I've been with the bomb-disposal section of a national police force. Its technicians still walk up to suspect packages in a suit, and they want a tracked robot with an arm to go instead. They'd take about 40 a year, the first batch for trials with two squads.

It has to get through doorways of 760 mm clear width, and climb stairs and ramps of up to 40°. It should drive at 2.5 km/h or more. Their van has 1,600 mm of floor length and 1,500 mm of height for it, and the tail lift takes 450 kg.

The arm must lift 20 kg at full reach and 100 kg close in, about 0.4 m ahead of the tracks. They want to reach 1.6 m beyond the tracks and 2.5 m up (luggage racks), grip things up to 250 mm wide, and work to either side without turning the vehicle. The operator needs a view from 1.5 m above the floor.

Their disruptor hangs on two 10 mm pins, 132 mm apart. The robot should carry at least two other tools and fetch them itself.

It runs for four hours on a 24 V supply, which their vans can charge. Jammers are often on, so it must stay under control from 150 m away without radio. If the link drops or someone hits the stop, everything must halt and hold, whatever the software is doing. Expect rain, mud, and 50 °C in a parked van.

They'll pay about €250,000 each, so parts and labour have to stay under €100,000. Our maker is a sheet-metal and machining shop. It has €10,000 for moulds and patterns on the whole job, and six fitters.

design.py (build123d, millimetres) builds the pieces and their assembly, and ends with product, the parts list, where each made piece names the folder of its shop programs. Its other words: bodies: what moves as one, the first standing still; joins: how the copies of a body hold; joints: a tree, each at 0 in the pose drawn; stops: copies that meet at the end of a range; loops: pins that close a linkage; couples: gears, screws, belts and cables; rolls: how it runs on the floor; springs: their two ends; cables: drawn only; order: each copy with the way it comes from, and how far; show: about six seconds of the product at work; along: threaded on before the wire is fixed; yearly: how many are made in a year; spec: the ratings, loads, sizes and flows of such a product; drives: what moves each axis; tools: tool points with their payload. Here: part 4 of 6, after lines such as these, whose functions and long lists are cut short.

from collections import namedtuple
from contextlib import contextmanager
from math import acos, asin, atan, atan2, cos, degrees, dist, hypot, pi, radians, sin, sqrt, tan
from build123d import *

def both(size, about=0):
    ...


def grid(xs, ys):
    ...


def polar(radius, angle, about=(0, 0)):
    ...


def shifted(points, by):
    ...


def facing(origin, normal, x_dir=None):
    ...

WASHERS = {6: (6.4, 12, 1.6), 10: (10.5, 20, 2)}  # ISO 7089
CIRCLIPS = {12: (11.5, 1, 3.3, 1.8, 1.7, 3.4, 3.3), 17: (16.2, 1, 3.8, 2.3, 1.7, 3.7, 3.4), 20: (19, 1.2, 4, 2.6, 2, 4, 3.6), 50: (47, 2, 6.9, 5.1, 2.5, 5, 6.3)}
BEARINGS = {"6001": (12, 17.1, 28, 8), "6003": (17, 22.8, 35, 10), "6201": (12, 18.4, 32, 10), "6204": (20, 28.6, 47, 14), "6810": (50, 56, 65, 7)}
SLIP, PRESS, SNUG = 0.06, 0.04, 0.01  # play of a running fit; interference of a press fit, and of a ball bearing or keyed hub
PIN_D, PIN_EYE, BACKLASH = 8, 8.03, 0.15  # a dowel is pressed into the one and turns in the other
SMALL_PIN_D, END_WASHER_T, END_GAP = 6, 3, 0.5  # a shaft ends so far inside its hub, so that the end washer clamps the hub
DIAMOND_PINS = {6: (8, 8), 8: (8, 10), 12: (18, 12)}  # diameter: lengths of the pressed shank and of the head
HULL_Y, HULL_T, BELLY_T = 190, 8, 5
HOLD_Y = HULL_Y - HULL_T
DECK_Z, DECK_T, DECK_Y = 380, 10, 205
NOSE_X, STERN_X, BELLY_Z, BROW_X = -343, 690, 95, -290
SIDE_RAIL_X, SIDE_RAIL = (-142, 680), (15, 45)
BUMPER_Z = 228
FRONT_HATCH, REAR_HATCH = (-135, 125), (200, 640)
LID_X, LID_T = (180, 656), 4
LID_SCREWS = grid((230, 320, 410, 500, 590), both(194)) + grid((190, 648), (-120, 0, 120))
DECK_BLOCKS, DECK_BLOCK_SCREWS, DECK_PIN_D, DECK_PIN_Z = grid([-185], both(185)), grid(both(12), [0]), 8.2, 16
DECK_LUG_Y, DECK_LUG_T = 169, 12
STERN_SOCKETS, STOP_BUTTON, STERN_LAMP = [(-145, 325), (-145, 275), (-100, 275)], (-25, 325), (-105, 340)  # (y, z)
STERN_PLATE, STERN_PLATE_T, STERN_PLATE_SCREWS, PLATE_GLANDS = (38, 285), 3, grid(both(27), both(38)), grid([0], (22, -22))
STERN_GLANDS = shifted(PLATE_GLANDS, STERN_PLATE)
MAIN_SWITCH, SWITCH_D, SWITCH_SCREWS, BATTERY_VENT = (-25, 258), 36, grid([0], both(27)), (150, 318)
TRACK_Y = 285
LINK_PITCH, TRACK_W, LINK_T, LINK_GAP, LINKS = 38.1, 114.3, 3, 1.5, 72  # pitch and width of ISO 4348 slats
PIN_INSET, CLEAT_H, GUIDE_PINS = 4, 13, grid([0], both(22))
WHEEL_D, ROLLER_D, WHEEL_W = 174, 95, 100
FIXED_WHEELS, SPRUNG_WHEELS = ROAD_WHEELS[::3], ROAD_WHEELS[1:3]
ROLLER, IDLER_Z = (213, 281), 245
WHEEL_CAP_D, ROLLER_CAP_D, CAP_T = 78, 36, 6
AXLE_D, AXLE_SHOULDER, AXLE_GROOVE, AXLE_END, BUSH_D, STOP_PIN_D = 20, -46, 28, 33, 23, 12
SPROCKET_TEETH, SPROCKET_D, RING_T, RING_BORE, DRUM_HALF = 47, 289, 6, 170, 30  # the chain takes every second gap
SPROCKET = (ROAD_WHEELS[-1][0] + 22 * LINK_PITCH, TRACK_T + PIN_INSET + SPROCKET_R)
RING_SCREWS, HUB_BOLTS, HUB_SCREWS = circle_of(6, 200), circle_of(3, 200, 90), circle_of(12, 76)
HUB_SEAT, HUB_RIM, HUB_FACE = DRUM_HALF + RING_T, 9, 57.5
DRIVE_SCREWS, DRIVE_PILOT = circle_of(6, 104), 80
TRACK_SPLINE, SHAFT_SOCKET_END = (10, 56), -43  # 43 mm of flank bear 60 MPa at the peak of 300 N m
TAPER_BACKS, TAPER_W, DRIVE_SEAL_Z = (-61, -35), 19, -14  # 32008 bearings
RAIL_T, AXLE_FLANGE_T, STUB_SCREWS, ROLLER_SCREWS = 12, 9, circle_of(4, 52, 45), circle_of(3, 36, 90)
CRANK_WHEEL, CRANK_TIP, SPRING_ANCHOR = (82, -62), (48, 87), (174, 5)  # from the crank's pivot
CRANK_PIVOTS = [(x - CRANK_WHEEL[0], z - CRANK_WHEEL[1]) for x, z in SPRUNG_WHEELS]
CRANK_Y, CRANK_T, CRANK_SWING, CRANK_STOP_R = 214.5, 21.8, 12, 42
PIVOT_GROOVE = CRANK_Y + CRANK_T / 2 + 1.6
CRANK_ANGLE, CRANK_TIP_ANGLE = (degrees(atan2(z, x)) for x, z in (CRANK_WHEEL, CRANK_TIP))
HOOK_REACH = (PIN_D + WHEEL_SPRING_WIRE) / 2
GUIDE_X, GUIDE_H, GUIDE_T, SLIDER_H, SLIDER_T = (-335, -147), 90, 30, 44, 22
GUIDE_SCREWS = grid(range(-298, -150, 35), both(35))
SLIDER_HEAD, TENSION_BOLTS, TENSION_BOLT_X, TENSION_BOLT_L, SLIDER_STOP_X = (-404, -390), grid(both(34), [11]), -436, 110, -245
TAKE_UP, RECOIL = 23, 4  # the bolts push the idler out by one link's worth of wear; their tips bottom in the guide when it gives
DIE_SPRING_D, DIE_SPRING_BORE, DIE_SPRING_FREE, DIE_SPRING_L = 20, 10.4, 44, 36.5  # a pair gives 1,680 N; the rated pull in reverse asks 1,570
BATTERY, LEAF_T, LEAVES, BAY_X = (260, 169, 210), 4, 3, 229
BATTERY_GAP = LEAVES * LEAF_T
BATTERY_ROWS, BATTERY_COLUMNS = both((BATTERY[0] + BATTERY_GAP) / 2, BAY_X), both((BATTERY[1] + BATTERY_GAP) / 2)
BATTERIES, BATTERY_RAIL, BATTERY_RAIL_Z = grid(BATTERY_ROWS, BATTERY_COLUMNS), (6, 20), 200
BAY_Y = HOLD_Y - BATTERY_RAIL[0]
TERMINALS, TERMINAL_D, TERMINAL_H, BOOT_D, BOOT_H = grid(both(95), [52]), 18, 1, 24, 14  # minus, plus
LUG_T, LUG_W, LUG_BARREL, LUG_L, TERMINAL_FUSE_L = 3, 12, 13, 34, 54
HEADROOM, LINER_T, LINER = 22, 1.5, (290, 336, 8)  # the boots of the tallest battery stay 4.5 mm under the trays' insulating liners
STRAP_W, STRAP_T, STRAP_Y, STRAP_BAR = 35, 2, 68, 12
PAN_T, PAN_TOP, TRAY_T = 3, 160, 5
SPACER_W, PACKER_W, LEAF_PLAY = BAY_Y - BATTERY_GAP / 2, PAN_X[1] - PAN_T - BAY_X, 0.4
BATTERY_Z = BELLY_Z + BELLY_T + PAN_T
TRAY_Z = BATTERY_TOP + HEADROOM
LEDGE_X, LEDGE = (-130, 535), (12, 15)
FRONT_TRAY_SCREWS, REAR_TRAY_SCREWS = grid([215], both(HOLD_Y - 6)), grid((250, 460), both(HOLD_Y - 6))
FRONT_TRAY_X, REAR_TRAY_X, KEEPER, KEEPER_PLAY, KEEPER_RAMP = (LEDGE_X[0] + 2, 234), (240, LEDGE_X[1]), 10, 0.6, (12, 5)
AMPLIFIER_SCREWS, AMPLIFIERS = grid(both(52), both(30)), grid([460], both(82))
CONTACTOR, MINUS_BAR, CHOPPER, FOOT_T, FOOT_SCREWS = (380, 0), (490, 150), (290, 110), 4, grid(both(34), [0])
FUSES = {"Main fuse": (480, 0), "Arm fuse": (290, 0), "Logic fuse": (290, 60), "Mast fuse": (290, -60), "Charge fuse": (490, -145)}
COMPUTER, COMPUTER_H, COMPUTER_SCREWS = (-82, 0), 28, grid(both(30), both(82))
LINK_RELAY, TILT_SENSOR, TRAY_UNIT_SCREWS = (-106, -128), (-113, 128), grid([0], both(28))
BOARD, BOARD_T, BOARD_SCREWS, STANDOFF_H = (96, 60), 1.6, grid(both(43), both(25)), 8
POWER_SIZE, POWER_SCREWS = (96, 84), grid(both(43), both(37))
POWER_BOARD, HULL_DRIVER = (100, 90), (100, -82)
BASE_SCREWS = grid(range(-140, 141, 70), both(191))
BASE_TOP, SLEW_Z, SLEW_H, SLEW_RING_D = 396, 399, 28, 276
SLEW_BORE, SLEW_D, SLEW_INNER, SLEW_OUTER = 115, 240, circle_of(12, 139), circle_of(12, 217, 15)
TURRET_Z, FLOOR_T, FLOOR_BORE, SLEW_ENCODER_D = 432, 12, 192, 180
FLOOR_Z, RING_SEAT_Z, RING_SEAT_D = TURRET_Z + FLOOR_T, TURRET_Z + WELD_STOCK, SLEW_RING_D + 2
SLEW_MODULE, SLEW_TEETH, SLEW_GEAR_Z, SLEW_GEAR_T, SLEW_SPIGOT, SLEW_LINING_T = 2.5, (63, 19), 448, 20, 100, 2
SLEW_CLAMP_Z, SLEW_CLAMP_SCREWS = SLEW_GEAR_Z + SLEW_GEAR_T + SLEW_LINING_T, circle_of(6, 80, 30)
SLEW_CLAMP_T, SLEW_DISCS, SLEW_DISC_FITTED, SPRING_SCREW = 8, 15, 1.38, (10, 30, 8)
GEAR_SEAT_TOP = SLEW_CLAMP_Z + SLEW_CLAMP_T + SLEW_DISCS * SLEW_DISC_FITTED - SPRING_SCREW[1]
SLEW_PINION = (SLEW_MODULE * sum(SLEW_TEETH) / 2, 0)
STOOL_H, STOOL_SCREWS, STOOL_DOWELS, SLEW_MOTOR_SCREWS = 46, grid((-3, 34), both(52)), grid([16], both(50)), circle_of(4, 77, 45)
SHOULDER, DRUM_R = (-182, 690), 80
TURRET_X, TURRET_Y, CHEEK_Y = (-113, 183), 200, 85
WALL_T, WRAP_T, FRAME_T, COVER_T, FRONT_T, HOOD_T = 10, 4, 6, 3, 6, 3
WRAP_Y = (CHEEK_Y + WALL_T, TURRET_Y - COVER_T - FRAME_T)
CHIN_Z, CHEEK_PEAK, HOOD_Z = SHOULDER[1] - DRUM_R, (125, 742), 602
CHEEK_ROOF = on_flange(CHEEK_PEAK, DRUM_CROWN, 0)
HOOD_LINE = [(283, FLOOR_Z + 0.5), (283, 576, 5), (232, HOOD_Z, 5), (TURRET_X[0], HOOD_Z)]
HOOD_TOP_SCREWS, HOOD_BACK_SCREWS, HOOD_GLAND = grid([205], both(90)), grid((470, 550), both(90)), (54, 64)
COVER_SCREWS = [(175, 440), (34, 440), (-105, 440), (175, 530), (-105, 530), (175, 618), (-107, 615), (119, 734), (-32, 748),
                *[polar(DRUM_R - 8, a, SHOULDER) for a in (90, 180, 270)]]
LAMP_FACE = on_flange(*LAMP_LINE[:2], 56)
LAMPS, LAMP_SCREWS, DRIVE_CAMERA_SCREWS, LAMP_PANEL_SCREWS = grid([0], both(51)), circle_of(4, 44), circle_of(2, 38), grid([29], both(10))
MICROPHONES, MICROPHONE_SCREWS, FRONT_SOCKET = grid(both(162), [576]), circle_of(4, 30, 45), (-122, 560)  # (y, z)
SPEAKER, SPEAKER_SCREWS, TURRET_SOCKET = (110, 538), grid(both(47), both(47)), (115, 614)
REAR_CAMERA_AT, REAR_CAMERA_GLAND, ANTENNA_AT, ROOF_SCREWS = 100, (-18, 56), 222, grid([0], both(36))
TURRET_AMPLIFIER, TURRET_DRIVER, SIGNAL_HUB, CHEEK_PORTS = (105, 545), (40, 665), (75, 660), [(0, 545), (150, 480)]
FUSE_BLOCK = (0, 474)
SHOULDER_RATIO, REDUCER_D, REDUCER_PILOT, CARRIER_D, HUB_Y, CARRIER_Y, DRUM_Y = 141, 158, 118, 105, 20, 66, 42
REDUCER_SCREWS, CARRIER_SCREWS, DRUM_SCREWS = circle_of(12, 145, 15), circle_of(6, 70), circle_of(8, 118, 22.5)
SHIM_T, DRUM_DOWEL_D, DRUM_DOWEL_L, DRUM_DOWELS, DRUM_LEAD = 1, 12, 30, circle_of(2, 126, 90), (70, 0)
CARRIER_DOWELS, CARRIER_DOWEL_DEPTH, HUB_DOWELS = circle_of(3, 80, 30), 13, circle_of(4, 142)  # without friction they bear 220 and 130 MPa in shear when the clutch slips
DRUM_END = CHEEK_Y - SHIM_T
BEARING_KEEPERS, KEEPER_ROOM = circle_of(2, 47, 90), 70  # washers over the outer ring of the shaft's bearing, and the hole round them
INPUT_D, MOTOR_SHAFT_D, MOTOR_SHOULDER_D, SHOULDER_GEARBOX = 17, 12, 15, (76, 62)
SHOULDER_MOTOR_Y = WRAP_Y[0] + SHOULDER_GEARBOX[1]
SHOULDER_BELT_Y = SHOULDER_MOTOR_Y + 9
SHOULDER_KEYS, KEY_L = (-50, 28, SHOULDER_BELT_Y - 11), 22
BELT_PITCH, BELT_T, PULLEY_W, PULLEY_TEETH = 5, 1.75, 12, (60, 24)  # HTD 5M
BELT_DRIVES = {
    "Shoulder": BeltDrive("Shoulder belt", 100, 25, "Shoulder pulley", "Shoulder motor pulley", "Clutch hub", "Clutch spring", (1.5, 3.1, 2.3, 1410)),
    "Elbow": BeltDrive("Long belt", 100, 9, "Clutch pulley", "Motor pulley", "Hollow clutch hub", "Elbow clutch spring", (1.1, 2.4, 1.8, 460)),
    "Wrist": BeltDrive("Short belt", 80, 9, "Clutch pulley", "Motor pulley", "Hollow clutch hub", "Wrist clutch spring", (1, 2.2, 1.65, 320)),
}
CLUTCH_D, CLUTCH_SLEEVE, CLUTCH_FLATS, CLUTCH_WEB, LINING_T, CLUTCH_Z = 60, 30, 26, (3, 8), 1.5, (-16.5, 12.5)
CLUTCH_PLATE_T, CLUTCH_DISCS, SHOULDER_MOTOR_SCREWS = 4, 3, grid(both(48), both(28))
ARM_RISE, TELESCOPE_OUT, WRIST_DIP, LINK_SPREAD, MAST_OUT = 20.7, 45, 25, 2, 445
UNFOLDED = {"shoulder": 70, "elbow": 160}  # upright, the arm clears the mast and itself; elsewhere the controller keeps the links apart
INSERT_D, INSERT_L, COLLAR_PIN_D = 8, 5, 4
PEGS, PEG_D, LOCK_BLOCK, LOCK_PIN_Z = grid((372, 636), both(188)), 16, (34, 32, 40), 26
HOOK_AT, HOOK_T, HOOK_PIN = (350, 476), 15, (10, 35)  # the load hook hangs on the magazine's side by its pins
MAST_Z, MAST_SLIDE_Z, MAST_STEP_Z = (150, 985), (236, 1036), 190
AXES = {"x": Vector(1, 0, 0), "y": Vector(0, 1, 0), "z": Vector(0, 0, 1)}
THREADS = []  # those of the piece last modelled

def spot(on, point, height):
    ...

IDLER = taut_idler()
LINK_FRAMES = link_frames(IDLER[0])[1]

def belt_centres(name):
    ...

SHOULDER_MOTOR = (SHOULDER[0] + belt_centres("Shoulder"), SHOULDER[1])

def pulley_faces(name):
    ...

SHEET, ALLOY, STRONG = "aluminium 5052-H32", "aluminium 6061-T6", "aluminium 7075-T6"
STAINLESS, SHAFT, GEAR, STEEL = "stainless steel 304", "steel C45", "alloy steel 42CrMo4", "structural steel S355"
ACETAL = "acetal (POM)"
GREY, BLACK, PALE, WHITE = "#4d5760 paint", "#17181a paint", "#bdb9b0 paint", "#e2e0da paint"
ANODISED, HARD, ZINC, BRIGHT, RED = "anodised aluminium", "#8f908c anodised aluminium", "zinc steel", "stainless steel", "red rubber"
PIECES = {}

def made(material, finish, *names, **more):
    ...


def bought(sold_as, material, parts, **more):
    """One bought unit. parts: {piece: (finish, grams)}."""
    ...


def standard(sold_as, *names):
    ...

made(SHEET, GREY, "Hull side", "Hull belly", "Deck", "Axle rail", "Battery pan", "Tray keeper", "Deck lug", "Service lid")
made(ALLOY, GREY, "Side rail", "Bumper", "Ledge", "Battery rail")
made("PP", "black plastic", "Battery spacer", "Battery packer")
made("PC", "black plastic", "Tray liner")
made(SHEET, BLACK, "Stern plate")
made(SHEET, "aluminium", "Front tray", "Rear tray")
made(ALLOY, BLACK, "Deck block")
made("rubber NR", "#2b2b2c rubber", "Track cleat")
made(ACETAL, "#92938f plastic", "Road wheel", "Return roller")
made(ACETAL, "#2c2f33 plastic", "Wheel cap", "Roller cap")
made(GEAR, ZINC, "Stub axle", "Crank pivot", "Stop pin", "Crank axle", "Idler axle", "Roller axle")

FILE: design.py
made(STRONG, HARD, "Bell crank", "Tensioner slider")
made(ALLOY, HARD, "Tensioner guide", "Sprocket drum", "Drive housing")
made(ALLOY, "#a39c88 anodised aluminium", "Sprocket hub")
made(STAINLESS, BRIGHT, "Sprocket ring")
made(SHAFT, ZINC, "Sprocket shaft")
made("spring steel", ZINC, "Wheel spring")
made("FR4", "green", "Driver board", "Power board")
bought(f"die spring ISO 10243, red, {DIE_SPRING_D} x {DIE_SPRING_FREE}, free length {DIE_SPRING_FREE}, 112 N/mm", "spring steel", {"Tensioner spring": ("#c8202a paint", 42)})
bought(f"hinged steel track chain, 38.1 x 114.3, {LINKS} single links with 9 mm hinge pins and guide pins", "stainless steel", {"Track chain": ("dark steel", 11000)})
bought("bevel planetary gear motor 24 V 800 W, 56 to 1, 130 N m, with spring brake and encoder; spline shaft ISO 14 6 x 23 x 28", "steel and aluminium",
       {"Track gearmotor": (BLACK, 8600), "Track gearmotor shaft": ("steel", 345)})
bought("taper roller bearing 32008, 40 x 68 x 19", "bearing steel", {"Taper bearing cup": ("ground steel", 89), "Taper bearing cone": ("ground steel", 181)})
bought("rotary shaft seal 50 x 72 x 8, type A, nbr", "rubber", {"Drive seal": ("black rubber", 37)})
bought("slotted lock nut KM8, M40 x 1.5, self-locking", "steel", {"Shaft nut": ("steel", 85)})
bought("shoulder screw 8 x 25, M6", "stainless steel", {"Anchor screw": (BRIGHT, 17)})
bought("grooved pin with head, 8 x 22", "stainless steel", {"Crank pin": (BRIGHT, 11)})
bought("flanged plain bush ISO 3547, 20 x 23 x 11.5, flange 30, PTFE on bronze", "bronze", {"Crank bush": ("bronze", 13)})
for shaft_d, groove_w, clip_grams in ((12, 1.1, 0.5), (17, 1.1, 0.8), (20, 1.3, 1.3), (50, 2.15, 9.8)):
    bought(f"shaft circlip DIN 471 {shaft_d} x {CIRCLIPS[shaft_d][1]}, groove {CIRCLIPS[shaft_d][0]} x {groove_w}", "spring steel",
           {f"Circlip {shaft_d}": ("blackened steel", clip_grams)}, flexible=True)
for ball_bearing in ("6001", "6003", "6201", "6204"):
    standard(f"BEARING {ball_bearing}", f"Bearing {ball_bearing} inner ring", f"Bearing {ball_bearing} outer ring")
for dowel_d, dowel_l in ((COLLAR_PIN_D, 24), (SMALL_PIN_D, 16), *grid([PIN_D], (20, 35, 55)), HOOK_PIN, (DRUM_DOWEL_D, DRUM_DOWEL_L)):
    bought(f"hardened dowel ISO {8735 if dowel_d == DRUM_DOWEL_D else 8734}, {dowel_d} m6 x {dowel_l}", "bearing steel",  # drawn at its nominal size
           {f"Dowel {dowel_d}x{dowel_l}": ("ground steel", round(0.00785 * pi / 4 * dowel_d**2 * dowel_l, 1))})
for pin_d, (shank_l, head_l) in DIAMOND_PINS.items():
    bought(f"hardened diamond locating pin, straight, shank {pin_d + PRESS:g} x {shank_l}, head {pin_d - SLIP:g} x {head_l}", "bearing steel",
           {f"Diamond pin {pin_d}": ("ground steel", round(0.00785 * pi / 4 * pin_d**2 * (shank_l + 0.6 * head_l), 1))})
standard("ISO4032 M10", "Nut M10")
bought("lead gel battery 12 V 85 Ah, 260 x 169 x 210, M6 insert terminals, central degassing", "lead in an ABS case", {"Battery": ("grey plastic", 23800)})
bought("crimp lug 35 mm2 for M6, with sleeve", "copper", {"Battery lug": ("tin", 16)})
bought("battery terminal fuse 150 A 32 V, breaks 5 kA, in an insulated holder for M6", "PBT", {"Terminal fuse": ("red plastic", 38)})
bought("insulating boot for a flat battery lug", "rubber", {"Terminal boot": ("black rubber", 5)})
bought(f"ratchet strap {STRAP_W} x {STRAP_T}, polyester webbing with two loop ends, 1,000 N of tension", "fabric", {"Battery strap": ("black fabric", 420)})
for washer_size in WASHERS:
    standard(f"ISO7089 M{washer_size}", f"Washer M{washer_size}")
bought("battery vent M16 x 1.5, with flame arrester and socket for 6 mm hose", "PA6", {"Battery vent": ("black plastic", 7)})
bought("battery master switch 24 V 250 A, IP67, with key", "PBT", {"Main switch": ("black plastic", 150)})
bought("insulated bus bar 250 A with cover", "PBT", {"Minus bar": ("black plastic", 120)})
bought("four-quadrant motor amplifier 24 V, 40 A, 100 A peak, CAN, with safe torque off, a separately fed brake output and encoder inputs", "aluminium", {"Amplifier": (ANODISED, 420)})
bought("contactor 250 A, coil 24 V", "PBT", {"Contactor": ("black plastic", 400)})
bought("brake chopper with its resistor for a 24 V rail, cuts in at 31 V, 80 A, 1,000 J a pulse", "aluminium", {"Brake chopper": (ANODISED, 190)})
bought("bolted fuse 200 A 32 V in its holder", "PBT", {"Main fuse": ("black plastic", 110)})
bought("bolted fuse 60 A 32 V in its holder", "PBT", {"Arm fuse": ("black plastic", 105)})
bought("blade fuse 15 A 32 V in its holder", "PBT", {"Logic fuse": ("black plastic", 60)})
bought("blade fuse 25 A 32 V in its holder", "PBT", {"Charge fuse": ("black plastic", 60)})
bought("blade fuse 10 A 32 V in its holder", "PBT", {"Mast fuse": ("black plastic", 60)})
bought("blade fuse block 32 V with minus bar and terminal strip, fuses of 30, 20 and 20 A", "PBT", {"Fuse block": ("black plastic", 90)})
bought("vehicle computer 12 V 25 W, with video encoder, unmanaged network switch, CAN and watchdog relay", "aluminium", {"Computer": (BLACK, 900)})
bought("link relay 12 V 3 W, network, with its sender for the console; opens 0.5 s after the last valid code, closes only on the console's reset", "PBT", {"Link relay": ("black plastic", 80)})
bought("two-axis tilt sensor 12 V 0.5 W, CAN", "aluminium", {"Tilt sensor": (BLACK, 40)})
bought("hexagon standoff M3 x 8, male and female", "brass", {"Short standoff": ("nickel", 1.6)})
bought("sealed circular panel socket M16 x 1.5, keyed, with cap", "brass", {"Socket": ("nickel", 55)})
bought("status lamp 12 V 0.3 W, M16 x 1.5", "PC", {"Status lamp": ("#2fd07a plastic", 9)})
bought("cable gland M16 x 1.5, for 5 to 10 mm", "PA6", {"Cable gland": ("black plastic", 9)})
bought("lock nut M16 x 1.5", "brass", {"Panel nut": ("nickel", 2.8)})
bought("sealed emergency stop button M22 x 1.5, IP67, twist release, 2 NC", "PA6", {"Stop button": ("red plastic", 50)})
bought("lock nut M22 x 1.5", "brass", {"Button nut": ("nickel", 8)})

made(ALLOY, GREY, "Turret base", "Drum half")
made(SHEET, "aluminium", "Drum shim", "Chain rail")
made(ALLOY, "bright aluminium", "Turret ring")
made(ALLOY, HARD, "Gear seat", "Motor stool", "Clutch pulley", "Shoulder pulley")
made("phenolic laminate", "brown plastic", "Slew lining", "Clutch lining")
made(GEAR, "blackened steel", "Slew gear", "Slew pinion")
made(STEEL, ZINC, "Slew clamp", "Clutch plate")
made(SHAFT, "blackened steel", "Shoulder shaft", "Clutch hub", "Hollow clutch hub")
made(SHEET, GREY, "Turret floor", "Turret front", "Right cheek wall", "Left cheek wall", "Right cheek wrap", "Left cheek wrap",
     "Cheek frame", "Right turret cover", "Left turret cover", "Turret hood", "Lamp panel")
bought("bolted crossed roller bearing 115 x 240 x 28, lip seals on both sides, static 135 kN", "bearing steel",
       {"Slewing outer ring": ("ground steel", 3971), "Slewing inner ring": ("ground steel", 2829)})
bought("worm and planetary gear motor 24 V 150 W, 360 to 1, 120 N m, with spring brake; spline shaft ISO 14 6 x 23 x 28 in taper rollers for 9 kN radial", "steel and aluminium",
       {"Slew gearmotor": (BLACK, 4900), "Slew gearmotor shaft": ("steel", 305)})
bought("bevel gear motor 24 V 400 W, 6 to 1, 7 N m, with spring brake and encoder", "steel and aluminium",
       {"Shoulder gearmotor": (BLACK, 3600), "Shoulder gearmotor shaft": ("steel", 30)})
bought("sealed cycloidal reducer 158 with main bearings, 141 to 1, 550 N m at 5 rpm, 1030 N m peak, 2060 N m momentary; "
       "one of a matched pair, input keyways timed to the pin holes within 5 degrees", "alloy steel",
       {"Shoulder reducer case": (GREY, 2400), "Shoulder reducer carrier": ("steel", 3400), "Shoulder reducer input": ("steel", 220)})
for encoder, encoder_d, encoder_grams in (("Slew", 180, 110), ("Shoulder", 146, 80), ("Elbow", 108, 50), ("Wrist", 88, 35), ("Roll", 72, 25)):
    encoder_option = {"Slew": ", multi-turn, counts without power", "Roll": ""}.get(encoder, ", potted, IP67")
    bought(f"absolute ring encoder {encoder_d}, 17 bit, 5 V{encoder_option}", "aluminium",
           {f"{encoder} encoder stator": ("black plastic", encoder_grams), f"{encoder} encoder rotor": ("steel", encoder_grams)})
bought(f"stack of {SLEW_DISCS} disc springs 20 x 10.2 x 1.25 in series, each 1.75 high when free, 2450 N as fitted", "spring steel", {"Slew disc spring": ("blackened steel", 34)})
bought("shoulder screw 10 x 30, M8, hardened", "alloy steel", {"Spring screw": ("blackened steel", 31)})
bought("slotted lock nut KM6, M30 x 1.5, self-locking", "steel", {"Clutch nut": ("steel", 43)})
bought("parallel key DIN 6885 A 5 x 5 x 22", "steel C45", {"Shoulder key": ("steel", 4)})
for washer_d, washer_grams in ((16, 4), (32, 18)):
    bought(f"shaft end washer {washer_d} x {END_WASHER_T}, countersunk for an M4 screw", "steel", {f"End washer {washer_d}": ("blackened steel", washer_grams)})
bought("timing pulley HTD 5M, 24 teeth, 9 wide, bore 12 with keyway", "aluminium", {"Motor pulley": ("aluminium", 30)})
bought("timing pulley HTD 5M, 24 teeth, 25 wide, bore 12 with keyway", "aluminium", {"Shoulder motor pulley": ("aluminium", 68)})
for belt_drive in BELT_DRIVES.values():
    disc_t, disc_free, _, disc_force = belt_drive.disc
    bought(f"timing belt HTD 5M, {belt_drive.width} wide, endless, steel cords, {belt_drive.teeth * BELT_PITCH} long, {belt_drive.teeth} teeth", "rubber",
           {belt_drive.belt: ("black rubber", round(belt_drive.teeth * belt_drive.width * 0.018))}, flexible=True)
    bought(f"stack of {CLUTCH_DISCS} disc springs 60 x 30.5 x {disc_t} in series, each {disc_free} high when free, {disc_force} N as fitted", "spring steel",
           {belt_drive.spring: ("blackened steel", round(16.5 * disc_t * CLUTCH_DISCS))})
bought("LED lamp 12 V 4 W, white and infrared, sealed", "aluminium", {"Lamp": (BLACK, 45), "Lamp lens": ("#ffffff plastic", 3)})
bought("driving camera 12 V 2 W, sealed", "aluminium", {"Drive camera": (BLACK, 50), "Drive camera lens": ("#10202a plastic", 3)})
bought("network switch with audio amplifier and lamp outputs, 12 V 6 W", "aluminium", {"Signal hub": (BLACK, 180)})
bought("swept conduit elbow 90 degrees, M25 x 1.5, with swivel socket for 18 mm hose", "PA6", {"Hose fitting": ("black plastic", 16)})
bought("lock nut M25 x 1.5", "brass", {"Hose nut": ("nickel", 8.5)})
bought("microphone, sealed", "aluminium", {"Microphone": (BLACK, 40)})
bought("sealed angled panel connector M16 x 1.5, keyed, with plug", "aluminium", {"Front connector": (PALE, 110)})
bought("horn speaker 8 ohm 15 W, sealed", "ABS", {"Speaker": ("black plastic", 420)})
bought("rear driving camera with two lamps, 12 V 8 W, sealed", "aluminium", {"Rear camera": ("#3c3e41 paint", 600)})
bought("satellite positioning antenna with receiver, 12 V 1 W", "ASA", {"Satellite antenna": (GREY, 120)})

made(SHEET, GREY, "Arm plate", "Arm wrap", "Arm frame", "Arm rail", "Forearm wall", "Forearm roof", "Forearm keel", "Forearm frame", "Mount pad", "Tube band", "Forearm cover")
made(ALLOY, GREY, "Shoulder hub", "Arm cover", "Elbow ring", "Guide tube", "Rail cap")
made(ALLOY, "#c4bfb2 anodised aluminium", "Slide", "Tool mount", "Wrist housing", "Wrist flange", "Pitch hub", "Tail block", "Bulkhead", "Pinion bridge")
made(ALLOY, "#303234 anodised aluminium", "Wrist head", "Head cover", "Camera shoe", "Coupling plate", "Finger cap")
made(STRONG, "#c4bfb2 anodised aluminium", "Roll spindle", "Palm plate", "Palm back", "Palm web", "Outer link", "Inner link", "Finger")
made("PA12", "#c4bfb2 paint", "Wrist cap")
made(ACETAL, "white plastic", "Guide pad")
made("rubber NBR", "black rubber", "Wiper")
made(SHAFT, "blackened steel", "Stop collar", "Feed spacer")
made(GEAR, "blackened steel", "Feed gear", "Roll gear", "Roll pinion")
made("phosphor bronze", "bronze", "Crosshead")
made(STAINLESS, BRIGHT, "Jaw pad")
bought("sealed hollow cycloidal reducer 133 with main bearing and centre tube, 141 to 1, 450 N m at 2 rpm, 620 N m peak, 1225 N m momentary", "alloy steel",
       {"Elbow reducer case": ("steel", 2100), "Elbow reducer output": ("steel", 1300), "Elbow reducer input": ("steel", 110)})
bought("sealed hollow cycloidal reducer 110 with main bearing and centre tube, 79 to 1, 120 N m, 240 N m peak, 610 N m momentary", "alloy steel",
       {"Wrist reducer case": ("steel", 900), "Wrist reducer output": ("steel", 600), "Wrist reducer input": ("steel", 90)})
bought("bevel gear motor 24 V 200 W, 4 to 1, 2.3 N m, with spring brake and encoder", "steel and aluminium",
       {"Elbow gearmotor": (BLACK, 1700), "Elbow gearmotor shaft": ("steel", 30)})
bought("bevel gear motor 24 V 80 W, 4 to 1, 0.9 N m, with spring brake, encoder and built-in CAN drive", "steel and aluminium",
       {"Wrist gearmotor": (BLACK, 720), "Wrist gearmotor shaft": ("steel", 30)})
bought("planetary gear motor 24 V 150 W, 6.75 to 1, 2.9 N m, with absolute multi-turn encoder", "steel and aluminium",
       {"Feed gearmotor": (BLACK, 1250), "Feed gearmotor shaft": ("steel", 40)})
bought("planetary gear motor 24 V 50 W, 156 to 1, 17 N m, with slip clutch, spring brake and built-in CAN drive", "steel and aluminium",
       {"Roll gearmotor": (BLACK, 820), "Roll gearmotor shaft": ("steel", 40)})
bought("screw gear motor 24 V 80 W, 50 rpm, 11 N m, with M12 lead screw, thrust bearing 7 kN, encoder and built-in CAN drive", "steel",
       {"Grip gearmotor": (BLACK, 500), "Grip screw": ("steel", 80)})
bought("lead screw Tr20 x 4 with machined ends and flanged bronze nut", "steel and bronze", {"Lead screw": ("steel", 950), "Lead nut": ("bronze", 210)})
bought("spacer sleeve for M4, 4.3 x 7 x 6", "steel", {"Nut sleeve": (ZINC, 1.1)})
bought("slip ring capsule 22 mm, 12 ways, 5 A", "PBT", {"Slip ring": ("black plastic", 30), "Slip ring rotor": ("black plastic", 12)})
bought("coupling sleeve 12 x 16 x 30, nbr, 0.4 tight inside and outside", "rubber", {"Slip ring coupling": ("black rubber", 3)})
bought("thin section bearing 50 x 65 x 7, radial, 6.1 kN", "bearing steel",
       {"Bearing 6810 inner ring": ("ground steel", 22), "Bearing 6810 outer ring": ("ground steel", 30)})
bought("rotary shaft seal 55 x 70 x 8, type A, nbr", "rubber", {"Roll seal": ("black rubber", 22)})
bought("drawn cup needle bearing HK1210, 12 x 16 x 10, 4.9 kN", "bearing steel", {"Needle bearing": ("ground steel", 4.6)})
bought("parallel key DIN 6885 A 8 x 7 x 12", "steel C45", {"Roll key": ("steel", 4)})
bought("parallel key DIN 6885 A 4 x 4 x 10", "steel C45", {"Feed key": ("steel", 1)})
bought("shim ring DIN 988 12 x 18 x 1", "steel", {"Shim ring": ("steel", 1)})
bought("all-metal self-locking thin nut M12, 18 across flats, 6 high", "steel", {"Thin nut M12": (ZINC, 9)})
bought("knurled press-in insert M5, 8 x 5", "stainless steel", {"Insert": (BRIGHT, 1.2)})
bought("rubber buffer 20 x 25, M6 stud", "rubber on steel", {"Arm buffer": ("black rubber", 16)})
bought("network switch with 12 V outlets, 12 V 2 W", "aluminium", {"Forearm switch": (BLACK, 80)})
bought("firing unit 24 V 3 W, CAN, two isolated outputs that are shorted without supply and until armed by plug and console", "aluminium", {"Firing unit": (BLACK, 110)})
bought("insulated binding post, M6, sealed", "brass", {"Firing post": ("nickel", 5)})
bought("gripper camera with lamp ring and laser rangefinder, 12 V 5 W, sealed", "aluminium",
       {"Hand camera": (PALE, 420), "Hand camera lens": ("#101418 plastic", 12), "Rangefinder window": ("#1c0c10 plastic", 3)})

made(SHEET, BLACK, "Magazine base", "Magazine hood", "Magazine side", "Magazine back", "Magazine foot", "Magazine shelf",
     "Holder bracket", "Mast collar", "Mast foot", "Radio plate")
made(SHEET, "#55575a anodised aluminium", "Holder rail")
made(STEEL, ZINC, "Load hook")
made(SHEET, GREY, "Mast step")
made(ALLOY, GREY, "Magazine peg")
made(ALLOY, BLACK, "Lock block", "Mast tube")
made(ALLOY, "#303234 anodised aluminium", "Mast slide", "Mast head")
made("PA12", "black plastic", "Mast bush")
bought("ball lock pin 8 x 34 with knob", "stainless steel", {"Lock pin": ("dark grey plastic", 38), "Lock pin button": ("#e0333c plastic", 2)})
bought("push-in grommet for a 9 mm hole and 6 mm cable", "rubber", {"Grommet": ("black rubber", 1)})
bought("eye bolt M4 x 5, with an 8 mm eye", "stainless steel", {"Eye bolt": (BRIGHT, 3.6)})
bought("button head blanking screw M5 x 4", "stainless steel", {"Blanking screw": (BRIGHT, 1.4)})
bought("rubber mount 25 x 30 M6, stud 10 mm and tapped hole", "rubber on steel", {"Holder mount": ("#3a3a3c rubber", 32)})
bought("fibre reel, 200 m, with winder 24 V 30 W and rotary joint", "aluminium", {"Fibre reel": ("dark grey plastic", 6500)})
bought("in-line linear actuator 24 V 30 W, 500 stroke, 400 N, self-locking, with limit switches", "aluminium",
       {"Mast actuator": (ANODISED, 1500), "Mast actuator rod": (BRIGHT, 450)})
bought("mesh radio 12 V 20 W with dock and three antennas", "aluminium", {"Radio": (BLACK, 950)})
bought("pan and tilt camera, 30 x zoom, lamp ring, servo drives with a separate 24 V enable, 12 V 15 W", "aluminium",
       {"Camera base": (WHITE, 300), "Camera yoke": (WHITE, 450), "Camera head": (WHITE, 620), "Camera lens": ("#14181c plastic", 25)})

# The build: every copy's place and body, the joins, the joints and the order of assembly
PLACES, BODIES, STEPS = {}, {"chassis": []}, [[]]
JOINS, JOINTS, COUPLES, STOPS, LOOPS, SPRINGS, DRIVES, CABLES = [], [], [], [], [], [], [], []
SCREWS = {"Cap screw": "ISO4762", "Button screw": "ISO7380", "Countersunk screw": "ISO10642", "Hexagon bolt": "ISO4017"}
CAP, BUTTON, SUNK, HEX = SCREWS
FLIP = Rot(180, 0, 0)
HOME = Location()
TRAVEL = 400
UP, DOWN, FORWARD, BACK, RIGHT, LEFT = AXES["z"], -AXES["z"], -AXES["x"], AXES["x"], AXES["y"], -AXES["y"]


def listed(vector):
    return [round(v, 5) for v in vector]


def point(frame, x=0, y=0, z=0):
    return listed((frame * Pos(x, y, z)).position)


def axis(frame, name="z"):
    return (frame * Pos(AXES[name])).position - frame.position


def lift(height):
    return Pos(0, 0, height)


def side_view(y):
    """The frame of a piece drawn in side view, whose thickness runs from y toward the left."""
    return Pos(0, y, 0) * Rot(90, 0, 0)


def side_plate(side, outer, thickness):
    return side_view(outer if side > 0 else thickness - outer)


def outboard(side, place, y):
    """A frame at a place of the side view, y from the middle, whose z points outboard."""
    return Pos(place[0], side * y, place[1]) * Rot(-90 * side, 0, 0)


def seats(frame, at, height, on="z", way=1):
    return [frame * facing(spot(on, p, height), AXES[on] * way) for p in at]


def copy_of(piece, place, body):
    PLACES.setdefault(piece, []).append(place)
    name = f"{piece}-{len(PLACES[piece])}"
    BODIES.setdefault(body, []).append(name)
    return name


def step(names, way, travel=TRAVEL, **how):
    """A step of the order. way: where the copies come from, or their moves from their place outward."""
    route = {} if how else {"path": [listed(move) for move in way]} if isinstance(way, list) else {"from": listed(way), "travel": travel}
    STEPS[-1].append({"put": names, **route, **how})


def put(piece, place, body, way=None, **joins):
    """Puts one copy in its place, along its own z if no way is given, and joins it to others: weld=[...], press=..."""
    name = copy_of(piece, place, body)
    step([name], way or axis(place))
    for kind, others in joins.items():
        JOINS.extend([name, other, kind] for other in ([others] if isinstance(others, str) else others))
    return name


def put_all(piece, places, body):
    names = [copy_of(piece, place, body) for place in places]
    step(names, axis(places[0]))
    return names


def put_unit(parts, place, way=None):
    """Puts the parts of one bought unit, each on its own body: {piece: body}."""
    names = [copy_of(piece, place, body) for piece, body in parts.items()]
    step(names, way or axis(place))
    return names


def screws(kind, size, length, places, body, aside=None):
    """aside: the way from which screws are brought in under an overhang."""
    piece = f"{kind} M{size}x{length}"
    PIECES[piece] = {"bought": f"{SCREWS[kind]} M{size}x{length}", "finish": "stainless steel"}
    names, way = [copy_of(piece, place, body) for place in places], axis(places[0])
    step(names, [way * (length + 3), aside * TRAVEL] if aside else way, length + 3)
    return names


@contextmanager
def bench(name, way):
    """What is put inside is built aside, and then comes in as one."""
    STEPS.append([])
    yield
    built = STEPS.pop()
    STEPS[-1].append({"group": name, "steps": built})
    step(["@" + name], way)


def joint(name, kind, on, moves, frame, span=None, **more):
    JOINTS.append({"name": name, "type": kind, "on": on, "moves": moves, "at": point(frame), "axis": listed(axis(frame)),
                   **({"range": listed(span)} if span else {}), **more})


def stops(name, span, *pairs):
    STOPS.extend({"joint": name, "at": round(end, 5), "between": list(pair)} for end, pair in zip(span, pairs * 2))


def drive(name, unit, rated, peak, speed, brake=True):
    DRIVES.append({"joint": name, "by": list(unit), "rated": rated, "peak": peak, "speed": speed, "brake": brake})


def put_bearing(number, place, housing, outer_body, inner_body, way=None):
    """Presses a ball bearing into its housing, and gives its inner ring."""
    outer, inner = put_unit({f"Bearing {number} outer ring": outer_body, f"Bearing {number} inner ring": inner_body}, place, way)
    JOINS.append([outer, housing, "press"])
    return inner


def cable(d, *runs, finish="black rubber"):
    """runs: (body, frame, corners). The cable takes each corner with a radius of a good three diameters."""
    corners = [(body, Vector(point(frame, *corner))) for body, frame, points in runs for corner in points]
    ways = [(b - a).normalized() for (_, a), (_, b) in zip(corners, corners[1:])]
    through = []
    for (body, corner), before, after in zip(corners, ways[:1] + ways, ways + ways[-1:]):
        cut = 3.1 * d * tan(radians(before.get_angle(after)) / 2)
        for place, way in ((corner - before * cut, before), (corner + after * cut, after)):
            if not through or dist(through[-1][1], place) > 0.5:
                through.append([body, [round(v, 2) for v in place], listed(way)])
    CABLES.append({"d": d, "finish": finish, "through": through})


def copies(piece, shape):
    if THREADS and not PIECES[piece].get("bought", "").startswith("ISO"):
        PIECES[piece]["threads"] = list(THREADS)
    THREADS.clear()
    return [place * shape for place in PLACES[piece]]


def put_panel_part(piece, place, wall, body, nut="Panel nut", exit_by=None):
    """A socket, lamp, gland or button from outside, and its nut from inside."""
    part = put(piece, place, body)
    put(nut, place * lift(-wall) * FLIP, body, exit_by and [axis(place) * (wall - (42 if piece == "Stop button" else 14)), *exit_by])
    return part


def put_end_washer(outside, face, body):
    """It clamps a hub against its shaft's shoulder. face: on the hub's outer face."""
    put(f"End washer {outside}", face, body)
    screws(SUNK, 4, 16, [face * lift(END_WASHER_T)], body)


def put_dowels(diameter, length, places, body, seat_in):
    for pin in put_all(f"Dowel {diameter}x{length}", places, body):
        JOINS.append([pin, seat_in, "press"])


def put_diamond_pins(diameter, face, at, body, seat_in, way=1, about=(0, 0)):
    """Their heads stand out of the face, along its z or against it, and their lands bear the torque about a point."""
    foot = -way * DIAMOND_PINS[diameter][0]
    places = [face * facing((*place, foot), AXES["z"] * way, Vector(place) - Vector(about)) for place in at]
    for pin in put_all(f"Diamond pin {diameter}", places, body):
        JOINS.append([pin, seat_in, "press"])


def put_board(piece, frame, body, holes=BOARD_SCREWS):
    put_all("Short standoff", seats(frame, holes, 0), body)
    put(piece, frame * lift(STANDOFF_H), body)
    screws(CAP, 3, 6, seats(frame, holes, STANDOFF_H + BOARD_T), body)


def stern(place):
    return facing((STERN_X, *place), BACK, RIGHT)


def build_hull():
    """MIG welded in a jig."""
    belly = put("Hull belly", side_view(0), "chassis", UP)
    put("Battery pan", side_view(0), "chassis", UP, weld=belly)
    walls = []
    for side in both(1):
        walls.append(wall := put("Hull side", side_plate(side, HULL_Y, HULL_T), "chassis", RIGHT * side, weld=belly))
        put("Battery rail", Pos(0, side * (HOLD_Y + BAY_Y) / 2, BATTERY_RAIL_Z), "chassis", UP, weld=wall)
        put("Ledge", Pos(0, side * (HOLD_Y - LEDGE[0] / 2), TRAY_Z - LEDGE[1] / 2), "chassis", UP, weld=wall)
        put("Tray keeper", side_plate(side, HOLD_Y, KEEPER), "chassis", UP, weld=wall)
        put("Axle rail", side_plate(side, HULL_Y + RAIL_T, RAIL_T), "chassis", RIGHT * side, weld=wall)
        put("Side rail", Pos(0, side * (HULL_Y + SIDE_RAIL[0] / 2), DECK_Z - DECK_T - SIDE_RAIL[1] / 2), "chassis", RIGHT * side, weld=wall)
    deck = put("Deck", lift(DECK_Z - DECK_T), "chassis", weld=[belly, *walls])
    for x, y in DECK_BLOCKS:
        put("Deck lug", side_plate(y, DECK_LUG_Y, DECK_LUG_T) * Pos(x, DECK_Z), "chassis", UP, weld=deck)
    put("Bumper", Pos(NOSE_X, 0, BUMPER_Z), "chassis", FORWARD, weld=belly)
    put("Mast step", lift(MAST_STEP_Z), "chassis", BACK, weld=belly)


def build_stern():
    put("Stern plate", stern(STERN_PLATE), "chassis")
    screws(BUTTON, 5, 8, seats(stern(STERN_PLATE), STERN_PLATE_SCREWS, STERN_PLATE_T), "chassis")
    for piece, places, plate in (("Socket", STERN_SOCKETS, 0), ("Status lamp", [STERN_LAMP], 0), ("Battery vent", [BATTERY_VENT], 0), ("Cable gland", STERN_GLANDS, STERN_PLATE_T)):
        for place in places:
            put_panel_part(piece, stern(place) * lift(plate), BELLY_T + plate, "chassis", exit_by=[LEFT * place[0], FORWARD * 60, UP * 150])
    put_panel_part("Stop button", stern(STOP_BUTTON), BELLY_T, "chassis", "Button nut", [FORWARD * 60, UP * 150])
    put("Main switch", stern(MAIN_SWITCH), "chassis")
    screws(BUTTON, 5, 12, seats(stern(MAIN_SWITCH), SWITCH_SCREWS, FOOT_T), "chassis")


def build_wheel(name, frame, axle, carrier, piece="Road wheel", cap="Wheel cap", number="6204"):
    bore, _, _, width = BEARINGS[number]
    with bench(name, axis(frame)):
        wheel = put(piece, frame, name)
        for height, way in ((AXLE_SHOULDER, -1), (AXLE_GROOVE - width, 1)):
            JOINS.append([put_bearing(number, frame * lift(height), wheel, name, carrier, axis(frame) * way), axle, "press"])
    put(f"Circlip {bore}", frame * lift(AXLE_GROOVE), carrier)
    put(cap, frame * lift(WHEEL_W / 2 - CAP_T), name, press=wheel)
    joint(name, "hinge", carrier, name, facing(frame.position, LEFT))
    return name, wheel


def build_sprocket(side, name):
    frame, out = outboard(side, SPROCKET, TRACK_Y) * Rot(0, 0, 90 - 90 * side), RIGHT * side
    motor = put_unit({"Track gearmotor": "chassis", "Track gearmotor shaft": name}, frame * lift(HOLD_Y - TRACK_Y) * Rot(0, 0, 180),
                     [out * -(TRACK_SPLINE[1] + 2), FORWARD * 11, UP * 45, FORWARD * 45, UP * 300])
    with bench(name + " bearings", out):
        housing = put("Drive housing", frame, "chassis")
        cones = []
        for place in (frame * lift(TAPER_BACKS[0]) * FLIP, frame * lift(TAPER_BACKS[1])):
            cup, cone = put_unit({"Taper bearing cup": "chassis", "Taper bearing cone": name}, place)
            JOINS.append([cup, housing, "press"])
            cones.append(cone)
        put("Drive seal", frame * lift(DRIVE_SEAL_Z), "chassis", press=housing)
        shaft = put("Sprocket shaft", frame * Rot(0, 0, 180), name, press=cones)
        put("Shaft nut", frame * lift(TAPER_BACKS[0] - TAPER_W) * FLIP, name)
    JOINS.append([motor[1], shaft, "press"])
    screws(CAP, 8, 30, seats(frame, DRIVE_SCREWS, HULL_Y + 10 - TRACK_Y), "chassis")
    rings = []
    with bench(name + " drum", out):
        put("Sprocket drum", frame, name)
        for face in (frame * Rot(0, 180, 0), frame):
            rings.append(put("Sprocket ring", face * lift(DRUM_HALF), name))
            screws(SUNK, 6, 16, seats(face, RING_SCREWS, HUB_SEAT), name)
    put("Sprocket hub", frame, name)
    screws(CAP, 5, 25, seats(frame, HUB_SCREWS, HUB_FACE - 5.5), name)
    put_all("Washer M10", seats(frame, HUB_BOLTS, HUB_SEAT + HUB_RIM), name)
    screws(HEX, 10, 35, seats(frame, HUB_BOLTS, HUB_SEAT + HUB_RIM + WASHERS[10][2]), name)
    joint(name, "hinge", "chassis", name, facing(frame.position, LEFT))
    drive(name, motor, 130, 300, 330)
    return rings


def build_crank(side, name, pivot, rail):
    out, plane, body = RIGHT * side, side_view(side * CRANK_Y) * Pos(*pivot), name + " crank"
    anchor, tip, hub = shifted([SPRING_ANCHOR, CRANK_TIP, CRANK_WHEEL], pivot)
    low, high = (Vector(x, side * CRANK_Y, z) for x, z in (anchor, tip))
    pull = (high - low).normalized()
    inward, walls = [-out * CRANK_Y, UP * TRAVEL], [rail, rail.replace("Axle rail", "Hull side")]
    put("Crank pivot", outboard(side, pivot, 0), "chassis", inward, press=walls)
    stop = put("Stop pin", outboard(side, polar(CRANK_STOP_R, CRANK_ANGLE, pivot), 0), "chassis", [inward[0], FORWARD * 30, inward[1]], press=walls)
    with bench(body, out):
        crank = put("Bell crank", plane, body)
        for face in (plane, plane * FLIP):
            put("Crank bush", face * lift(CRANK_T / 2), body, press=crank)
        spring = put("Wheel spring", facing(low - pull * HOOK_REACH, pull, out.cross(pull)), "chassis", -pull)
        put("Crank pin", outboard(side, tip, CRANK_Y + CRANK_T / 2), body, press=crank)
        axle = put("Crank axle", outboard(side, hub, TRACK_Y), body, press=crank)
    put(f"Circlip {AXLE_D}", outboard(side, pivot, PIVOT_GROOVE), "chassis")
    foot = outboard(side, anchor, HULL_Y + RAIL_T)
    put("Washer M6", foot, "chassis", [DOWN * 30, out * 120])  # it keeps the screw's shoulder out of the aluminium
    put("Anchor screw", foot * lift(WASHERS[6][2]), "chassis")
    SPRINGS.append({"copy": spring, "from": ["chassis", listed(low)], "to": [body, listed(high)]})
    joint(body, "hinge", "chassis", body, plane, (0, CRANK_SWING))
    stops(body, (0, CRANK_SWING), (crank, stop))
    return build_wheel(name, outboard(side, hub, TRACK_Y), axle, body)

def build_tensioner(side, name, chain):
    """The springs push the idler into the track. Screwing the bolts in, with their nuts locked on them, takes up wear."""
    frame, body = outboard(side, (0, IDLER_Z), HULL_Y), name + " slider"
    with bench(body, RIGHT * side):
        slider = put("Tensioner slider", frame, body)
        axle = put("Idler axle", outboard(side, IDLER, TRACK_Y), body, press=slider)
        put_all("Nut M10", seats(frame, TENSION_BOLTS, SLIDER_HEAD[0], "x", -1), body)
        bolts = screws(HEX, 10, TENSION_BOLT_L, seats(frame, TENSION_BOLTS, TENSION_BOLT_X, "x", -1), body)
        spring_seats = seats(frame, TENSION_BOLTS, GUIDE_X[0] - DIE_SPRING_L, "x")
        put_all("Nut M10", [place * lift(-8.4) for place in spring_seats], body)
        for place, spring in zip(spring_seats, put_all("Tensioner spring", spring_seats, body)):
            SPRINGS.append({"copy": spring, "from": [body, point(place)], "to": ["chassis", point(place, z=DIE_SPRING_L)]})
        guide = put("Tensioner guide", frame, "chassis", BACK)
        put("Dowel 8x20", frame * Pos(SLIDER_STOP_X, 0, GUIDE_T - 20), "chassis", press=guide)
    screws(CAP, 6, 30, seats(frame, GUIDE_SCREWS, GUIDE_T - 7), "chassis")
    joint(body, "slide", "chassis", body, facing(point(frame, SLIDER_STOP_X, 0, SLIDER_T / 2), BACK), (0, RECOIL))
    _, idler = build_wheel(name, outboard(side, IDLER, TRACK_Y), axle, body)
    stops(body, (0, RECOIL), (idler, chain), (bolts[0], guide))
    return name, idler


def build_running_gear(side, hand, rail):
    rings = build_sprocket(side, f"{hand} track")
    wheels = [build_tensioner(side, f"{hand} idler", rail.replace("Axle rail", "Track chain"))]
    for name, place in zip(("rear", "front"), FIXED_WHEELS):
        frame = outboard(side, place, TRACK_Y)
        axle = put("Stub axle", frame, "chassis")
        screws(CAP, 8, 20, seats(frame, STUB_SCREWS, HULL_Y + RAIL_T + AXLE_FLANGE_T - TRACK_Y), "chassis")
        wheels.append(build_wheel(f"{hand} {name} wheel", frame, axle, "chassis"))
    for name, pivot in zip(("third", "second"), CRANK_PIVOTS):
        wheels.append(build_crank(side, f"{hand} {name} wheel", pivot, rail))
    frame = outboard(side, ROLLER, TRACK_Y) * Rot(0, 0, 90 + 90 * side)
    axle = put("Roller axle", frame, "chassis")
    screws(CAP, 6, 16, seats(frame, ROLLER_SCREWS, HULL_Y + AXLE_FLANGE_T - TRACK_Y), "chassis")
    wheels.append(build_wheel(f"{hand} roller", frame, axle, "chassis", "Return roller", "Roller cap", "6001"))
    plane = side_view(side * TRACK_Y)
    chain = copy_of("Track chain", plane, "chassis")  # 72 hinged links that run round with their cleats; here one solid that stands
    step([chain], None, in_place="wound")  # laid round the wheels and closed by its last pin
    for link in LINK_FRAMES:  # each cleat is vulcanised onto its blasted and primed link in the mould, and is changed with it
        put("Track cleat", plane * link * Pos(0, PIN_INSET + LINK_T) * Rot(-90, 0, 0), "chassis", RIGHT * side, overmould=chain)
    COUPLES.extend({"follows": name, "drive": f"{hand} track", "between": [wheel, ring], "belt": chain} for (name, wheel), ring in zip(wheels, rings * 3))


def build_battery(name, x, y):
    """It is lowered between the ledges, and then pushed out against its rail. A string's plus terminal has the fuse."""
    side, in_front = 1 if y > 0 else -1, x < BAY_X
    place = Pos(x, y, BATTERY_Z) * Rot(0, 0, 90 - 90 * side)
    with bench(name, [BACK * (BATTERY_ROWS[1] - x)] * in_front + [LEFT * side * 2 * LEAF_T, UP * 320]):
        put("Battery", place, "chassis")
        for terminal, lug in zip(TERMINALS, ("Battery lug", "Terminal fuse" if in_front == (side < 0) else "Battery lug")):
            face = place * Pos(*terminal, BATTERY[2] + TERMINAL_H) * Rot(0, 0, -90)
            put(lug, face, "chassis")
            put("Washer M6", face * lift(LUG_T), "chassis")
            screw = screws(CAP, 6, 16, [face * lift(LUG_T + WASHERS[6][2])], "chassis")
            put("Terminal boot", face * lift(-TERMINAL_H), "chassis", press=screw)


def build_batteries():
    stack = [lift(k * LEAF_T - BATTERY_GAP / 2) for k in range(LEAVES)]
    for x, middle in zip(BATTERY_ROWS, both(PACKER_W / 2, BAY_X)):
        for y in BATTERY_COLUMNS:
            build_battery(f"battery {BATTERIES.index((x, y)) + 1}", x, y)
        for leaf in stack:
            put("Battery packer", side_view(0) * Pos(middle, BATTERY_Z) * leaf, "chassis", [BACK * BATTERY[0], UP * 320] if x < BAY_X else UP)
        if x < BAY_X:
            for side in both(1):
                between_rows = facing((BAY_X, side * (BAY_Y - SPACER_W / 2), BATTERY_Z), BACK * side, RIGHT * side)
                for leaf in stack[::side]:
                    put("Battery spacer", between_rows * leaf, "chassis", [BACK * 30, LEFT * side * 2 * LEAF_T, UP * 320])
    for y in both(STRAP_Y):
        strap = copy_of("Battery strap", side_view(y), "chassis")
        step([strap], None, in_place="tied")
        JOINS.append([strap, "Battery pan-1", "tie"])


def put_tray(piece, ends):
    tray = put(piece, lift(TRAY_Z), "chassis")
    put("Tray liner", Pos(ends[1] - LINER[0] / 2, 0, TRAY_Z - LINER_T), "chassis", DOWN, glue=tray)


def build_hull_electrics():
    top = lift(TRAY_Z + TRAY_T)
    with bench("front tray", [BACK * (REAR_HATCH[0] + 4 - FRONT_TRAY_X[0]), UP * 120]):
        put_tray("Front tray", FRONT_TRAY_X)
        put("Computer", top * Pos(*COMPUTER), "chassis")
        screws(CAP, 4, 8, seats(top * Pos(*COMPUTER), COMPUTER_SCREWS, FOOT_T), "chassis")
        for piece, place in (("Link relay", LINK_RELAY), ("Tilt sensor", TILT_SENSOR)):
            put(piece, top * Pos(*place), "chassis")
            screws(CAP, 4, 8, seats(top * Pos(*place), TRAY_UNIT_SCREWS, FOOT_T), "chassis")
        put_board("Power board", top * Pos(*POWER_BOARD), "chassis", holes=POWER_SCREWS)
        put_board("Driver board", top * Pos(*HULL_DRIVER), "chassis")
    screws(CAP, 5, 12, seats(top, FRONT_TRAY_SCREWS, 0), "chassis")
    with bench("rear tray", UP):
        put_tray("Rear tray", REAR_TRAY_X)
    screws(CAP, 5, 12, seats(top, REAR_TRAY_SCREWS, 0), "chassis")
    units = [(piece, place, FOOT_SCREWS) for piece, place in {"Contactor": CONTACTOR, "Minus bar": MINUS_BAR, "Brake chopper": CHOPPER, **FUSES}.items()]
    for piece, place, holes in units + [("Amplifier", place, AMPLIFIER_SCREWS) for place in AMPLIFIERS]:
        put(piece, top * Pos(*place), "chassis")
        screws(CAP, 4, 8, seats(top * Pos(*place), holes, FOOT_T), "chassis")
    with bench("service lid", UP):
        lid = put("Service lid", lift(DECK_Z), "chassis")
        for peg in PEGS:
            put("Magazine peg", Pos(*peg, DECK_Z + LID_T), "chassis", weld=lid)
    screws(SUNK, 5, 12, seats(HOME, LID_SCREWS, DECK_Z + LID_T), "chassis")
    for block in DECK_BLOCKS:
        put("Deck block", Pos(*block, DECK_Z), "chassis")
        screws(CAP, 5, 30, seats(Pos(*block, DECK_Z), DECK_BLOCK_SCREWS, 22), "chassis")


def build_belt_drive(name, frame, link, shaft_d, reducer, ratio):
    """frame: on the reducer's axis at the pulley, x toward the motor. reducer: its input, and its part on the driven link."""
    driven = name.lower()
    fast, rotor = f"{driven} input", f"{driven} motor"
    (low, high), parts = CLUTCH_WEB, BELT_DRIVES[name]
    plate = frame * lift(low - LINING_T) * FLIP
    with bench(f"{driven} clutch", axis(frame)):
        put(parts.hub, frame, fast)
        under = -axis(frame)
        put("Clutch lining", frame * lift(high), fast, under)
        pulley = put(parts.pulley, frame, fast, under)  # it slips on the hub under overload; here they are one body
        put("Clutch lining", frame * lift(low - LINING_T), fast, under)
        put("Clutch plate", plate, fast)
        put(parts.spring, plate * lift(CLUTCH_PLATE_T), fast)
        put("Clutch nut", plate * lift(CLUTCH_PLATE_T + CLUTCH_DISCS * parts.disc[2]), fast)
    put(f"Circlip {shaft_d}", frame * lift(CLUTCH_Z[1]), fast)
    at_motor = frame * Pos(belt_centres(name), 0)
    pinion = put(parts.pinion, at_motor, rotor)
    put_end_washer(16, at_motor * lift(pulley_faces(name)[1]), rotor)
    belt = copy_of(parts.belt, frame, link)
    step([belt], None, in_place="wound")  # laid slack over both pulleys; the motor is then drawn out along its slots and screwed tight
    joint(fast, "hinge", link, fast, facing(point(frame, z=-30), LEFT))
    joint(rotor, "hinge", link, rotor, facing(at_motor.position, LEFT))
    COUPLES.append({"follows": fast, "drive": driven, "ratio": ratio, "between": list(reducer), "unit": True})
    COUPLES.append({"follows": rotor, "drive": fast, "between": [pinion, pulley], "belt": belt})


def build_turret_house():
    floor = put("Turret floor", lift(TURRET_Z), "turret")
    front = put("Turret front", facing((TURRET_X[0], 0, 0), BACK, RIGHT), "turret", FORWARD, weld=floor)
    panel = put("Lamp panel", side_view(0), "turret", BACK, weld=front)
    for side, hand in ((1, "Right"), (-1, "Left")):
        out = RIGHT * side
        wall = put(f"{hand} cheek wall", side_plate(side, WRAP_Y[0], WALL_T), "turret", out, weld=[floor, front, panel])
        wrap = put(f"{hand} cheek wrap", side_view(side * sum(WRAP_Y) / 2), "turret", out, weld=[wall, floor])
        put("Cheek frame", side_plate(side, TURRET_Y - COVER_T, FRAME_T), "turret", out, weld=[wrap, floor, front])
    return floor


def build_turret():
    with bench("turret", UP):
        floor = build_turret_house()
        ring = put("Turret ring", HOME, "turret", DOWN)
        put("Slew encoder stator", lift(TURRET_Z), "turret", DOWN, glue=ring)
        put_unit({"Slewing outer ring": "turret", "Slewing inner ring": "chassis"}, lift(SLEW_Z), DOWN)
        screws(CAP, 8, 35, seats(HOME, SLEW_OUTER, SLEW_Z + 8.6, way=-1), "turret")
        put("Turret base", HOME, "chassis", DOWN)
        screws(CAP, 8, 20, seats(HOME, SLEW_INNER, DECK_Z + 9, way=-1), "chassis")
        face = SLEW_GEAR_Z - SLEW_LINING_T
        hub = put("Gear seat", HOME, "chassis")
        screws(CAP, 8, 20, seats(HOME, SLEW_INNER, face - 11), "chassis")
        # The gear slips between its linings under overload; here it is fast to the chassis
        for piece, height in (("Slew encoder rotor", TURRET_Z), ("Slew lining", face), ("Slew gear", SLEW_GEAR_Z),
                              ("Slew lining", SLEW_GEAR_Z + SLEW_GEAR_T), ("Slew clamp", SLEW_CLAMP_Z)):
            put(piece, lift(height), "chassis")
        JOINS.append(["Slew encoder rotor-1", hub, "press"])
        put_all("Slew disc spring", seats(HOME, SLEW_CLAMP_SCREWS, SLEW_CLAMP_Z + SLEW_CLAMP_T), "chassis")
        put_all("Spring screw", seats(HOME, SLEW_CLAMP_SCREWS, GEAR_SEAT_TOP), "chassis")
        stool = Pos(*SLEW_PINION, FLOOR_Z)
        for place in seats(stool, STOOL_DOWELS, -10):
            put("Dowel 8x20", place, "turret", press=floor)
        with bench("slew drive", UP):
            put("Motor stool", stool, "turret")
            motor = put_unit({"Slew gearmotor": "turret", "Slew gearmotor shaft": "turret pinion"}, stool * lift(STOOL_H) * FLIP, UP)
            screws(SUNK, 6, 20, seats(stool, SLEW_MOTOR_SCREWS, STOOL_H - 10, way=-1), "turret")
            pinion = put("Slew pinion", Pos(*SLEW_PINION, SLEW_GEAR_Z), "turret pinion", DOWN)
            put_end_washer(32, Pos(*SLEW_PINION, SLEW_GEAR_Z) * FLIP, "turret pinion")
        screws(CAP, 6, 55, seats(stool, STOOL_SCREWS, STOOL_H), "turret")
    for side in both(1):
        screws(HEX, 8, 25, seats(HOME, [p for p in BASE_SCREWS if p[1] * side > 0], BASE_TOP), "chassis", RIGHT * side)
    joint("turret", "hinge", "chassis", "turret", lift(SLEW_Z + SLEW_H / 2), both(205), after=UNFOLDED)
    joint("turret pinion", "hinge", "turret", "turret pinion", stool * lift(STOOL_H))
    COUPLES.append({"follows": "turret pinion", "drive": "turret", "ratio": SLEW_TEETH[0] / SLEW_TEETH[1], "between": [pinion, "Slew gear-1"]})
    drive("turret", motor, 380, 500, 15)


def build_shoulder_hub(hub):
    put_dowels(PIN_D, 55, seats(ON_UPPER_ARM, HUB_DOWELS, -27.5), "upper arm", hub)
    for side, hand in ((-1, "left"), (1, "right")):
        fixed = outboard(side, SHOULDER, 0)
        case = copy_of("Shoulder reducer case", fixed * Rot(0, 0, -side * ARM_RISE), "upper arm")
        carrier = copy_of("Shoulder reducer carrier", fixed, "turret")
        sleeve = copy_of("Shoulder reducer input", fixed, "shoulder input")
        step([case, carrier, sleeve], axis(fixed))
        screws(CAP, 6, 25, seats(PLACES["Shoulder reducer case"][-1], REDUCER_SCREWS, 32), "upper arm")
        if side < 0:
            put("Shoulder encoder rotor", fixed * lift(50), "upper arm", press=case)
        with bench(f"{hand} drum", axis(fixed)):  # it lies on its end under the press; the pins' heads then slip into the carrier
            drum = put("Drum half", fixed, "turret")
            put_diamond_pins(DRUM_DOWEL_D, fixed * lift(CARRIER_Y), CARRIER_DOWELS, "turret", drum, way=-1)
            if side < 0:
                put("Shoulder encoder stator", fixed * lift(50), "turret", -axis(fixed), press=drum)
        screws(CAP, 10, 25, seats(fixed, CARRIER_SCREWS, DRUM_END - 11), "turret")


def build_shoulder_drive():
    for side, drum in zip(both(1), ("Drum half-1", "Drum half-2")):
        fixed = outboard(side, SHOULDER, 0)
        put("Drum shim", fixed * lift(DRUM_END), "turret", FORWARD)
        for place in seats(fixed, DRUM_DOWELS, WRAP_Y[0] - DRUM_DOWEL_L):
            put("Dowel 12x30", place, "turret", [axis(fixed) * 40, UP * (SHOULDER[1] - place.position.Z), axis(fixed) * 120], press=drum)
        screws(CAP, 8, 30, seats(fixed, DRUM_SCREWS, WRAP_Y[0]), "turret")
    frame, fast = outboard(1, SHOULDER, 0), "shoulder input"
    motor = put_unit({"Shoulder gearmotor": "turret", "Shoulder gearmotor shaft": "shoulder motor"}, outboard(1, SHOULDER_MOTOR, SHOULDER_MOTOR_Y))
    screws(CAP, 6, 16, seats(outboard(1, SHOULDER_MOTOR, WRAP_Y[0]), SHOULDER_MOTOR_SCREWS, 8), "turret")
    with bench("shoulder shaft", RIGHT):
        shaft = put("Shoulder shaft", frame, fast)
        JOINS.append([put_bearing("6003", frame * lift(DRUM_END - 10), "Drum half-2", "turret", fast), shaft, "press"])
        for start in SHOULDER_KEYS[:2]:
            put("Shoulder key", frame * lift(start), fast, BACK, press=shaft)
    for place in seats(frame, BEARING_KEEPERS, DRUM_END):
        put_end_washer(16, place, "turret")
    put(f"Circlip {INPUT_D}", frame * lift(SHOULDER_BELT_Y + CLUTCH_Z[0]) * FLIP, fast, RIGHT)
    put("Shoulder key", frame * lift(SHOULDER_KEYS[2]), fast, [BACK * 8, RIGHT * 80], press=shaft)
    build_belt_drive("Shoulder", frame * lift(SHOULDER_BELT_Y), "turret", INPUT_D, ("Shoulder reducer input-2", "Shoulder reducer case-2"), SHOULDER_RATIO)
    drive("shoulder", motor, 1100, 2000, 8.5)


def close_turret():
    lamps, front = side_view(0) * LAMP_FACE, facing((TURRET_X[0], 0, 0), BACK, RIGHT)
    for piece, place, holes in [("Drive camera", (0, 0), DRIVE_CAMERA_SCREWS), *[("Lamp", lamp, LAMP_SCREWS) for lamp in LAMPS]]:
        put_unit({piece: "turret", f"{piece} lens": "turret"}, lamps * Pos(*place))
        screws(BUTTON, 3, 8, seats(lamps * Pos(*place), holes, 5), "turret")
    screws(BUTTON, 3, 8, seats(lamps, LAMP_PANEL_SCREWS, 0), "turret")
    for place in seats(front, MICROPHONES, 0, way=-1):
        put("Microphone", place, "turret")
        screws(BUTTON, 3, 16, seats(place, MICROPHONE_SCREWS, 10), "turret")
    put_panel_part("Front connector", facing((TURRET_X[0], *FRONT_SOCKET), FORWARD, LEFT), FRONT_T, "turret", exit_by=[LEFT * 150])
    roof = side_view(sum(WRAP_Y) / 2) * CHEEK_ROOF
    for piece, along in (("Rear camera", REAR_CAMERA_AT), ("Satellite antenna", ANTENNA_AT)):
        put(piece, roof * Pos(along, 0), "turret")
        screws(CAP, 4, 8, seats(roof * Pos(along, 0), ROOF_SCREWS, 4), "turret")
    place = outboard(-1, TURRET_AMPLIFIER, WRAP_Y[0])
    put("Amplifier", place, "turret")
    screws(CAP, 4, 12, seats(place, AMPLIFIER_SCREWS, FOOT_T), "turret")
    put_board("Driver board", outboard(-1, TURRET_DRIVER, WRAP_Y[0]), "turret")
    for piece, place in (("Fuse block", outboard(-1, FUSE_BLOCK, WRAP_Y[0])), ("Signal hub", outboard(1, SIGNAL_HUB, WRAP_Y[0]))):
        put(piece, place, "turret")
        screws(CAP, 4, 12, seats(place, FOOT_SCREWS, FOOT_T), "turret")
    put("Right turret cover", side_plate(1, TURRET_Y, COVER_T), "turret", RIGHT)
    put("Speaker", outboard(1, SPEAKER, TURRET_Y), "turret")
    screws(CAP, 4, 8, seats(outboard(1, SPEAKER, TURRET_Y), SPEAKER_SCREWS, 5), "turret")
    with bench("left turret cover", LEFT):
        put("Left turret cover", side_plate(-1, TURRET_Y, COVER_T), "turret")
        put_panel_part("Socket", outboard(-1, TURRET_SOCKET, TURRET_Y), COVER_T, "turret")
    for side in both(1):
        screws(BUTTON, 4, 8, seats(HOME, COVER_SCREWS, side * TURRET_Y, "y", side), "turret")


def build_hood():
    back = HOOD_LINE[0][0] + HOOD_T
    with bench("turret hood", UP):
        put("Turret hood", side_view(0), "turret")
        put_panel_part("Hose fitting", ON_HOOD_ELBOW, HOOD_T, "turret", "Hose nut")
    screws(BUTTON, 4, 10, seats(side_view(0), HOOD_TOP_SCREWS, HOOD_Z + HOOD_T, "y"), "turret")
    screws(BUTTON, 4, 10, seats(side_view(0), HOOD_BACK_SCREWS, back, "x"), "turret")


ON_UPPER_ARM = side_view(0) * Pos(*SHOULDER) * Rot(0, 0, ARM_RISE)
ON_HOOD_ELBOW = Pos(HOOD_GLAND[0], -HOOD_GLAND[1], HOOD_Z + HOOD_T)
